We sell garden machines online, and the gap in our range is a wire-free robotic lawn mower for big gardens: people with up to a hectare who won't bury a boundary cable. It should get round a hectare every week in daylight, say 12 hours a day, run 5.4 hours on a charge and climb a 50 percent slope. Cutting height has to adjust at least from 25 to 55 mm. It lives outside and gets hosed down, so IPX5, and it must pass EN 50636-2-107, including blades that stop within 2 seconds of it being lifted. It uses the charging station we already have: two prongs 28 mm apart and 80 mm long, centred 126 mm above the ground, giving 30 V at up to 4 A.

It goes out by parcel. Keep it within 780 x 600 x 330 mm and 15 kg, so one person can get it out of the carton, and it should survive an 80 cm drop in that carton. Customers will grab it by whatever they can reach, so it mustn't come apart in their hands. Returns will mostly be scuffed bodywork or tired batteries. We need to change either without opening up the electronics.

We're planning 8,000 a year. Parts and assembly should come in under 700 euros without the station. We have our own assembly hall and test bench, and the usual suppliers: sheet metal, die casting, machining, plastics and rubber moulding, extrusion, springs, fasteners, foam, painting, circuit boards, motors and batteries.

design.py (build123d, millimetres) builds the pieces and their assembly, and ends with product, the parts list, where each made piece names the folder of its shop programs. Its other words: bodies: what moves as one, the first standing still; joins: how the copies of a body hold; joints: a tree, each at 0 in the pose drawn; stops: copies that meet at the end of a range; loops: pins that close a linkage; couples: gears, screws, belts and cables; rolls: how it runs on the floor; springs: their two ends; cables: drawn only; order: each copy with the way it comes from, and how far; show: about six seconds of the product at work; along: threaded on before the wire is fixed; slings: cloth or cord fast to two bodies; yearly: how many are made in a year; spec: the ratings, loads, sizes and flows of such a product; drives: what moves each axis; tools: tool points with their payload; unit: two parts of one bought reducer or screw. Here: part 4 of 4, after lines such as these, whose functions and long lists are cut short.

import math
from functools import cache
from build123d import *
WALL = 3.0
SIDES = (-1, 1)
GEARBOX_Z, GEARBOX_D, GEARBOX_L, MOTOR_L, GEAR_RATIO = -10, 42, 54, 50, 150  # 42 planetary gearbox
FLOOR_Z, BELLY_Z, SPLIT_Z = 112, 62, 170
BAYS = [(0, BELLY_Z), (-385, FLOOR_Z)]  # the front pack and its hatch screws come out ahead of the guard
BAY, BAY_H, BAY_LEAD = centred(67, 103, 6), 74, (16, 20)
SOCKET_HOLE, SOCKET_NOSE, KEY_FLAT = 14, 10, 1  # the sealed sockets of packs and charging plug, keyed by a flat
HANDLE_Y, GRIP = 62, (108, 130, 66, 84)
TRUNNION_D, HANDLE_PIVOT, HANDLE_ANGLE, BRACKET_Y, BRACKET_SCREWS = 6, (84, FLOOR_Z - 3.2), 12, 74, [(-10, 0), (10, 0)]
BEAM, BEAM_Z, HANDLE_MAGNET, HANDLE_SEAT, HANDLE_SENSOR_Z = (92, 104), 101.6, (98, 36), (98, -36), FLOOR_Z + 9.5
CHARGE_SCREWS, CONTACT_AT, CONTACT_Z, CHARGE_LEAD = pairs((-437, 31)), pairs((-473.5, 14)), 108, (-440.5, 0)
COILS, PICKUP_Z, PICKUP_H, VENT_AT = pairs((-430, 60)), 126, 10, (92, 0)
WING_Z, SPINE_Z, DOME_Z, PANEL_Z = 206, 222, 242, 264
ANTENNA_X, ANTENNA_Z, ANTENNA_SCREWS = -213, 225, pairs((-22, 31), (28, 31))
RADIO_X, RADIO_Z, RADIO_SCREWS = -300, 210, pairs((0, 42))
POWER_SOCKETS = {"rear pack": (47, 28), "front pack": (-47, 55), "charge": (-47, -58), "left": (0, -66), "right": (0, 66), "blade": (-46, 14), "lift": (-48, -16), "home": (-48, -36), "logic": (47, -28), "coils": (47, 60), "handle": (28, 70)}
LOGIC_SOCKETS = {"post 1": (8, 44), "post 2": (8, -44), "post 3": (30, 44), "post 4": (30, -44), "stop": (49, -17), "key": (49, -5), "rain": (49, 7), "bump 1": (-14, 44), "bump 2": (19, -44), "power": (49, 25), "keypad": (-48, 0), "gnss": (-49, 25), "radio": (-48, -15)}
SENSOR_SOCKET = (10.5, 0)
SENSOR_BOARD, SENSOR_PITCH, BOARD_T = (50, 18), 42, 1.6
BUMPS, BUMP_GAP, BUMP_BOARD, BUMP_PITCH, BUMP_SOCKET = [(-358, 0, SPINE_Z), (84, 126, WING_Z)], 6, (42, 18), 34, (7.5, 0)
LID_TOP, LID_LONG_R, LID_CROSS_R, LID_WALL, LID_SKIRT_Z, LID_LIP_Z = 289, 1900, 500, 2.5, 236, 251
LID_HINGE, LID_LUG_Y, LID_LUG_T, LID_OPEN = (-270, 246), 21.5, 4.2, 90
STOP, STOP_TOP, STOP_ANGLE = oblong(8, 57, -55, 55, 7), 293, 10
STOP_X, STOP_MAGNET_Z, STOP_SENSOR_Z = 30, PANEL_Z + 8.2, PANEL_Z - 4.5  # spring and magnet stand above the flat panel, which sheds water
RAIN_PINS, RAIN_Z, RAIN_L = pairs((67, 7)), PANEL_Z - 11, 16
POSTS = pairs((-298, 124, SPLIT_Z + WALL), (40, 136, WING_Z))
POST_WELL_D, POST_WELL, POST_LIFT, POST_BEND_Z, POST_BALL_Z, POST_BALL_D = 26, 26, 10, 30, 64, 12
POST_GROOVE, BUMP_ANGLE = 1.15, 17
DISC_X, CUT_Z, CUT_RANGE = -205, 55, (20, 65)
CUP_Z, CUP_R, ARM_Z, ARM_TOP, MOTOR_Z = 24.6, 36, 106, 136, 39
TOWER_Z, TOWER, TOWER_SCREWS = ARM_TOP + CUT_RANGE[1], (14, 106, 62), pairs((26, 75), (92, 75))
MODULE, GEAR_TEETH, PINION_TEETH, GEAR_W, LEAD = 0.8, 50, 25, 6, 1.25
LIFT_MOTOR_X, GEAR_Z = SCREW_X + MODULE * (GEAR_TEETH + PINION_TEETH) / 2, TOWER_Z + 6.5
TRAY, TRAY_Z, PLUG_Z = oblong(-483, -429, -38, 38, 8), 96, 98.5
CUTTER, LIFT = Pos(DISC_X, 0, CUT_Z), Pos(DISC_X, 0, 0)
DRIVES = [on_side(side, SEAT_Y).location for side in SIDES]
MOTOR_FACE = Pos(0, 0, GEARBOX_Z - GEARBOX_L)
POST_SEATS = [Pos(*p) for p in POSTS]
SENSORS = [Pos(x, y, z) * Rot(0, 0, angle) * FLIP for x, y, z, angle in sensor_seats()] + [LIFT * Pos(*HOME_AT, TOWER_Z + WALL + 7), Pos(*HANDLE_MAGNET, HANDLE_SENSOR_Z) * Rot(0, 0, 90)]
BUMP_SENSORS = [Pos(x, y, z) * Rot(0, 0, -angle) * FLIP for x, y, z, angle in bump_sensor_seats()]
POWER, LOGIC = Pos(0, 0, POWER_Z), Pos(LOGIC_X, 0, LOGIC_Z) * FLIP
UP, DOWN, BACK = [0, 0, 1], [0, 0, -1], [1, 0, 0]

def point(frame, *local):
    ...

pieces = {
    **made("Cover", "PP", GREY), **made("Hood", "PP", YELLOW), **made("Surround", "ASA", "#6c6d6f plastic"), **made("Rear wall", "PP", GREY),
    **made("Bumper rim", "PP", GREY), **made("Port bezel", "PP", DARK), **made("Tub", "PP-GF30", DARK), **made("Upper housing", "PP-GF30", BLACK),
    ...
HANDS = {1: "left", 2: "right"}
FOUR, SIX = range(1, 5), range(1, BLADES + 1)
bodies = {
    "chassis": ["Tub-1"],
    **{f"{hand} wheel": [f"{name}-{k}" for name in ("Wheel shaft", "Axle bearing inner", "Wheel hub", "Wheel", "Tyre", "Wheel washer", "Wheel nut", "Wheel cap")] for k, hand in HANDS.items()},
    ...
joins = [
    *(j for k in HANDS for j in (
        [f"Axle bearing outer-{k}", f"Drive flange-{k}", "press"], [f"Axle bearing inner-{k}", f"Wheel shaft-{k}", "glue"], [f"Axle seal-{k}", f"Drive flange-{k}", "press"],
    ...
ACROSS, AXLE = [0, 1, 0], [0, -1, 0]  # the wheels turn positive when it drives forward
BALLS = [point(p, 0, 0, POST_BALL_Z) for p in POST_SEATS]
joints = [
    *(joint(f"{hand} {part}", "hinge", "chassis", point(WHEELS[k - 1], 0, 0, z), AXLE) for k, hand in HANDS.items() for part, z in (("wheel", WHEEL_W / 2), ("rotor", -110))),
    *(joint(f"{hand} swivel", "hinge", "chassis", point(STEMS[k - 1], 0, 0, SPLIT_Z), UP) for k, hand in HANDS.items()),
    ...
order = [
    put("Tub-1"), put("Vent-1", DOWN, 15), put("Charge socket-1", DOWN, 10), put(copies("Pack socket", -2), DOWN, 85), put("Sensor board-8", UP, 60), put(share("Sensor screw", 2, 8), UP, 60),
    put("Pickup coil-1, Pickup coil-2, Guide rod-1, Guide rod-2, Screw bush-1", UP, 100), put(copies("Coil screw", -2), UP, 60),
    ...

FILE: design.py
def lead(d, colour, leaves, arrives, *points, first="chassis"):
    """A cable through points; it leaves and arrives the ways given."""
    ways = [leaves, *(tuple(((Vector(c) - Vector(b)).normalized() + (Vector(b) - Vector(a)).normalized()).normalized()) for a, b, c in zip(points, points[1:], points[2:])), arrives]
    return {"d": d, "finish": f"{colour} rubber", "through": [[first if k == 0 else "chassis", list(p), [round(v, 2) for v in way]] for k, (p, way) in enumerate(zip(points, ways))]}


def on_power(name):
    return point(POWER, *POWER_SOCKETS[name], BOARD_T + 6)


def on_logic(name, height=4):
    return point(LOGIC, *LOGIC_SOCKETS[name], BOARD_T + height)


def on_sensor(k):
    return point(SENSORS[k - 1], *SENSOR_SOCKET, BOARD_T + 4)


def on_bump(k):
    return point(BUMP_SENSORS[k - 1], *BUMP_SOCKET, BOARD_T + 4)


def along_tub(side, shift):
    """From the nose through the clips on one wall."""
    return [(x, side * (y + shift), z) for x, y, z in ((-412, 66, 152), (-385, 73, 152), (-345, 73, 148), (-292, 104, 130), (-250, 132, 126), (-195, 132, 126), (-140, 132, 126), (-104, 106, 140), (-80, 79, 168))]


# Rails, which start on the power board:
#   VBAT  25.2 V (29.4 V full), 10 A fuse for each of the two packs, which work in parallel and are changed as a pair
#         The dock's 30 V, limited to 4 A, reach it through a 6.3 A fuse and a charger that holds 29.25 V, which the processor shuts when the current has tapered or a pack is under 0 or over 45 C
#   VM    VBAT behind two switches in series, 15 A peak: the stop latch opens one and the processor the other, which cuts every drive; the processor reads VM to prove each
#   VSYS  the dock, or VBAT behind the main switch, 0.7 A. The ON key closes that and the processor holds it, until the key is pressed again, the safety key is pulled or the packs are low; off, the mower draws 25 uA
#   12 V  a regulator on VSYS, 10 mA: gate drivers of the low sides, so that the bridges still brake when VM is cut
#   5 V   3 A step-down converter on VSYS: Hall sensors of the motors, and the logic board
#   3.8 V a 2 A step-down converter on the logic board: 4G modem
#   3.3 V a regulator each on the power board and the logic board: processors, receiver, Bluetooth, sensor boards
# Wheel motors: a bridge of six MOSFETs with three gate drivers each (5 A peak, read at a shunt), sockets "left" and "right", 8 cores for phases and Hall sensors. Shorted windings brake them.
# Blade motor: a third such bridge, socket "blade", by a lead with a loop for the cutter's travel. Lift motor and its encoder: DRV8871, socket "lift".
# Height home and handle sensors, each on an ADC input, and the dock's pickup coils: power board. Post (lift), bump, STOP and key sensors, rain electrodes, keypad and antennas: logic board.
# STOP and the key must each read 1.84 to 2.4 V; a press, a pulled key, a lost magnet or any broken core clears the stop latch, and only the START key lets it be set again.
# The "logic" lead has 6 cores: 5 V, ground, the serial link, the safety line and the ON key. The lift motor's has 6, each coil's 2, each bump sensor's 4 and each other sensor's 3. Each lead is drawn as one round cable
# The "logic" lead has a loop, so that the upper housing can be lifted and unplugged. The leads of rain electrodes and charge contacts end in ring tags, under the nuts and screws.
cables = [
    lead(4, "red", UP, DOWN, (*BAY_LEAD, BELLY_Z + BAY_H + 6), (22, 21, 153), (40, 23, 157), (62, 25, 159), (73, 27, 176), (63, 28, 194), (49, 28, 188), on_power("rear pack")),
    lead(4, "red", UP, DOWN, (BAYS[1][0] + BAY_LEAD[0], BAY_LEAD[1], FLOOR_Z + BAY_H + 6), (-362, 25, 202), (-338, 34, 203), (-285, 62, 194), (-230, 76, 188), (-110, 76, 188), (-70, 64, 198), (-51, 56, 191), on_power("front pack")),
    *(lead(2, colour, BACK, BACK, (x + 3, y * 0.9, CONTACT_Z + 1.8), (-464.5, y * 0.6, 110), (-460, y * 0.3, 108.5), (CHARGE_LEAD[0] - SOCKET_HOLE / 2 + 0.5, y * 0.15, PLUG_Z + 7)) for (x, y), colour in zip(CONTACT_AT, ("black", "red"))),
    *(lead(2, colour, UP, DOWN, (CHARGE_LEAD[0], core, FLOOR_Z + 2 * WALL), (CHARGE_LEAD[0], core - 2, 128), (-433, core - 24, 146), (-427, core - 52, 149), *along_tub(-1, core), (-58, -63, 192), on_power("charge")) for core, colour in ((-1.5, "black"), (1.5, "red"))),
    lead(3, "white", UP, DOWN, (COILS[0][0], COILS[0][1] + 5, PICKUP_Z + PICKUP_H), (-432, -46, 153), (-434, 0, 158), (-428, 48, 156), *along_tub(1, -1.6), (-30, 79, 204), (30, 65, 200), on_power("coils")),
    lead(3, "white", UP, DOWN, (COILS[1][0] + 5, COILS[1][1], PICKUP_Z + PICKUP_H), (-422, 62, 146), *along_tub(1, 1.6), (-30, 82.5, 204), (30, 68.5, 200), on_power("coils")),
    *(lead(5, "black", [0, -side, 0], DOWN, point(drive * MOTOR_FACE, 0, GEARBOX_D / 2 - 5, -MOTOR_L), (3, side * 41, 145), (20, side * 29, 147), (41, side * 35, 149), (57, side * 56, 155), (62, side * 76, 172), (46, side * 86, 193), (20, side * 75, 201), (3, side * 67, 191), on_power(hand))
      for drive, side, hand in zip(DRIVES, SIDES, HANDS.values())),
    lead(5, "black", UP, DOWN, (DISC_X - 16, 0, CUT_Z + MOTOR_Z + 64), (-226, 0, 176), (-246, -6, 196), (-268, -28, 190), (-264, -60, 182), (-228, -76, 180), (-120, -76, 184), (-86, -52, 196), (-72, -8, 205), (-51, 11, 196), on_power("blade"), first="carriage"),
    lead(4, "blue", BACK, DOWN, (DISC_X + LIFT_MOTOR_X + 10, 0, TOWER_Z - 58), (-88, -5, 152), (-76, -11, 178), (-62, -15, 191), (-50, -16, 185), on_power("lift")),
    lead(3, "yellow", UP, DOWN, on_sensor(7), (-120, 42, 226), (-104, 34, 226), (-80, -5, 216), (-56, -32, 196), on_power("home")),
    lead(3, "yellow", UP, DOWN, on_sensor(8), (96, 48, 150), (84, 56, 178), (58, 68, 189), (36, 71, 188), on_power("handle")),
    lead(4, "grey", DOWN, DOWN, on_logic("power"), (-38, -27, 228), (0, -34, 214), (55, -50, 203), (88, -62, 180), (98, -55, 148), (92, -24, 134), (82, -6, 152), (73, -14, 181), (61, -25, 197), (49, -28, 189), on_power("logic")),
    *(lead(3, "yellow", DOWN, UP, on_sensor(k), (-283, side * 123, 130), (-270, side * 116, 131), (-252, side * 96, 152), (-232, side * 83, 182), (-190, side * 81, 198), (-110, side * 78, 200), (-88, side * 54, 212), on_logic(f"post {k}")) for k, side in zip((1, 2), SIDES)),
    *(lead(3, "yellow", DOWN, UP, on_sensor(k), (48, side * 132, 161), (32, side * 118, 158), (0, side * 96, 170), (-22, side * 78, 190), (-52, side * 56, 210), on_logic(f"post {k}")) for k, side in zip((3, 4), SIDES)),
    lead(3, "red", DOWN, UP, on_sensor(5), (24, 11, 238), (0, 16, 226), (-34, 17, 229), on_logic("stop")),
    lead(3, "yellow", DOWN, UP, on_sensor(6), (-25, 10, 235), (-33, 8, 232), (-40, 6, 236), on_logic("key")),
    lead(3, "yellow", DOWN, UP, on_bump(1), (-353, -10, 197), (-335, -20, 195), (-290, -58, 203), (-235, -74, 208), (-140, -74, 210), (-114, -56, 214), (-107, -46, 226), on_logic("bump 1")),
    lead(3, "yellow", DOWN, UP, on_bump(2), (80, 114, 177), (62, 106, 172), (30, 100, 184), (-10, 90, 194), (-44, 72, 208), (-68, 50, 222), on_logic("bump 2")),
    *(lead(1.5, "blue", DOWN, UP, (x, y, PANEL_Z - RAIN_L), (60, y, 228), (10, y / 4 - 6, 220), (-35, y / 8 - 7, 228), on_logic("rain")) for x, y in RAIN_PINS),
    lead(0.3, "white", DOWN, BACK, (-132.5, 0, PANEL_Z), (-134, 0, 257), (-145, 0, 253.5), (-149.5, 0, 250), (-147, 0, 246.8), on_logic("keypad", 1.5)),
    lead(1.2, "black", BACK, UP, (ANTENNA_X + 23, 0, ANTENNA_Z + 4), (-168, -8, 229), (-146, -22, 235), on_logic("gnss", 2)),
    lead(1.2, "black", DOWN, UP, (RADIO_X, 22, RADIO_Z - 1), (-294, 22, 202), (-262, 22, 208), (-215, 22, 215), (-172, 19, 220), (-145, 15, 232), on_logic("radio", 2)),
]

product = {
    "name": "Wire-free robotic lawn mower",
    "yearly": 8000,
    "pieces": pieces,
    "bodies": bodies,
    "joins": joins,
    "joints": joints,
    "stops": [
        {"joint": "height", "at": CUT_RANGE[0] - CUT_Z, "between": ["Motor cup-1", "Tub-1"]}, {"joint": "height", "at": CUT_RANGE[1] - CUT_Z, "between": ["Motor cup-1", "Tower-1"]},
        {"joint": "cover lift", "at": 0, "between": ["Post plunger-1", "Upper housing-1"]}, {"joint": "cover lift", "at": POST_LIFT, "between": ["Post plunger-1", "Post cap-1"]},
        *({"joint": "stop", "at": at, "between": ["Stop button-1", "Upper housing-1"]} for at in (0, STOP_ANGLE)), *({"joint": "lid", "at": at, "between": ["Lid-1", "Upper housing-1"]} for at in (0, LID_OPEN)),
        *({"joint": "handle", "at": at, "between": ["Handle-1", "Tub-1"]} for at in (0, HANDLE_ANGLE)),
        {"joint": "bump", "at": BUMP_ANGLE, "between": ["Cover-1", "Tub-1"]}, {"joint": "bump", "at": -BUMP_ANGLE, "between": ["Rear wall-1", "Tub-1"]}, {"joint": "key", "at": 0, "between": ["Safety key-1", "Upper housing-1"]},
    ],
    "loops": [{"between": [f"post {k}", "cover"], "at": BALLS[k - 1], "axis": ACROSS, "type": "ball"} for k in (2, 3, 4)],
    "couples": [
        *({"follows": f"{hand} rotor", "drive": f"{hand} wheel", "ratio": GEAR_RATIO, "between": [f"Wheel rotor-{k}", f"Wheel shaft-{k}"], "unit": True} for k, hand in HANDS.items()),
        {"follows": "lead screw", "drive": "height", "ratio": -360 / LEAD, "between": ["Lead screw-1", "Lift nut-1"]},
        {"follows": "lift pinion", "drive": "lead screw", "ratio": -GEAR_TEETH / PINION_TEETH, "between": ["Lift pinion-1", "Lift gear-1"]},
    ],
    "drives": [
        *({"joint": f"{hand} wheel", "by": [f"Wheel motor-{k}", f"Wheel rotor-{k}"], "rated": 8, "peak": 15, "speed": 194} for k, hand in HANDS.items()),
        {"joint": "disc", "by": ["Blade motor-1", "Blade rotor-1"], "rated": 0.29, "peak": 0.4, "speed": 14400},
        {"joint": "height", "by": ["Lift motor-1", "Lift motor shaft-1"], "rated": 110, "peak": 220, "speed": 2},
    ],
    "tools": [{"on": "Disc-1", "at": point(CUTTER, 0, 0, 0), "payload_kg": 0}],
    "rolls": {"along": [-1, 0, 0], "wheels": [*([f"{hand} wheel", f"Tyre-{k}"] for k, hand in HANDS.items()), *([f"{hand} caster", f"Caster wheel-{k}", f"Caster back-{k}"] for k, hand in HANDS.items())]},
    "springs": [
        *({"copy": f"Lift spring-{k}", "from": ["plungers", point(POST_SEATS[k - 1], 0, 0, 3 - POST_WELL)], "to": ["chassis", list(POSTS[k - 1])]} for k in FOUR),
        {"copy": "Stop spring-1", "from": ["chassis", [STOP_X, 0, PANEL_Z]], "to": ["stop", [STOP_X, 0, STOP_TOP - LID_WALL]]},
        {"copy": "Handle spring-1", "from": ["handle", [*HANDLE_SEAT, BEAM_Z]], "to": ["chassis", [*HANDLE_SEAT, FLOOR_Z]]},
    ],
    "slings": [["Motor bellows-1", "chassis", "carriage"], *([f"Post bellows-{k}", "chassis", f"post {k}"] for k in FOUR)],
    "cables": cables,
    "order": order,
    "show": [
        {"move": {"stop": STOP_ANGLE}, "seconds": 0.3}, {"move": {"lid": LID_OPEN}, "seconds": 0.7}, {"move": {"lid": 0}, "seconds": 0.6}, {"move": {"stop": 0}, "seconds": 0.2},
        {"move": {"height": -30, "disc": -720}, "seconds": 1}, {"move": {"roll": 600, "disc": -3600}, "seconds": 2, "steady": True},
        {"move": {"bump": BUMP_ANGLE - 2, "disc": -3960}, "seconds": 0.3}, {"move": {"bump": 0, "roll": 450, "height": 5, "left swivel": 180, "right swivel": 180, "disc": -5040}, "seconds": 1.2},
    ],
    "spec": {"size": [695, 529, 299], "grams": 13500, "volts": 25.2, "watts": 55, "run_hours": 5.4, "ip": 45,  # rated IPX5, with no figure for dust
             # The mower's weight on its handle, and the drive wheels' push against a stone at the guard's skirt
             "loads": [{"on": "Handle-1", "newtons": 135, "way": UP, "at": [(GRIP[0] + GRIP[1]) / 2, 0, GRIP[2]]}, {"on": "Guard-1", "newtons": 100, "way": BACK, "at": point(CUTTER, -100, -103, 0)}]},
}
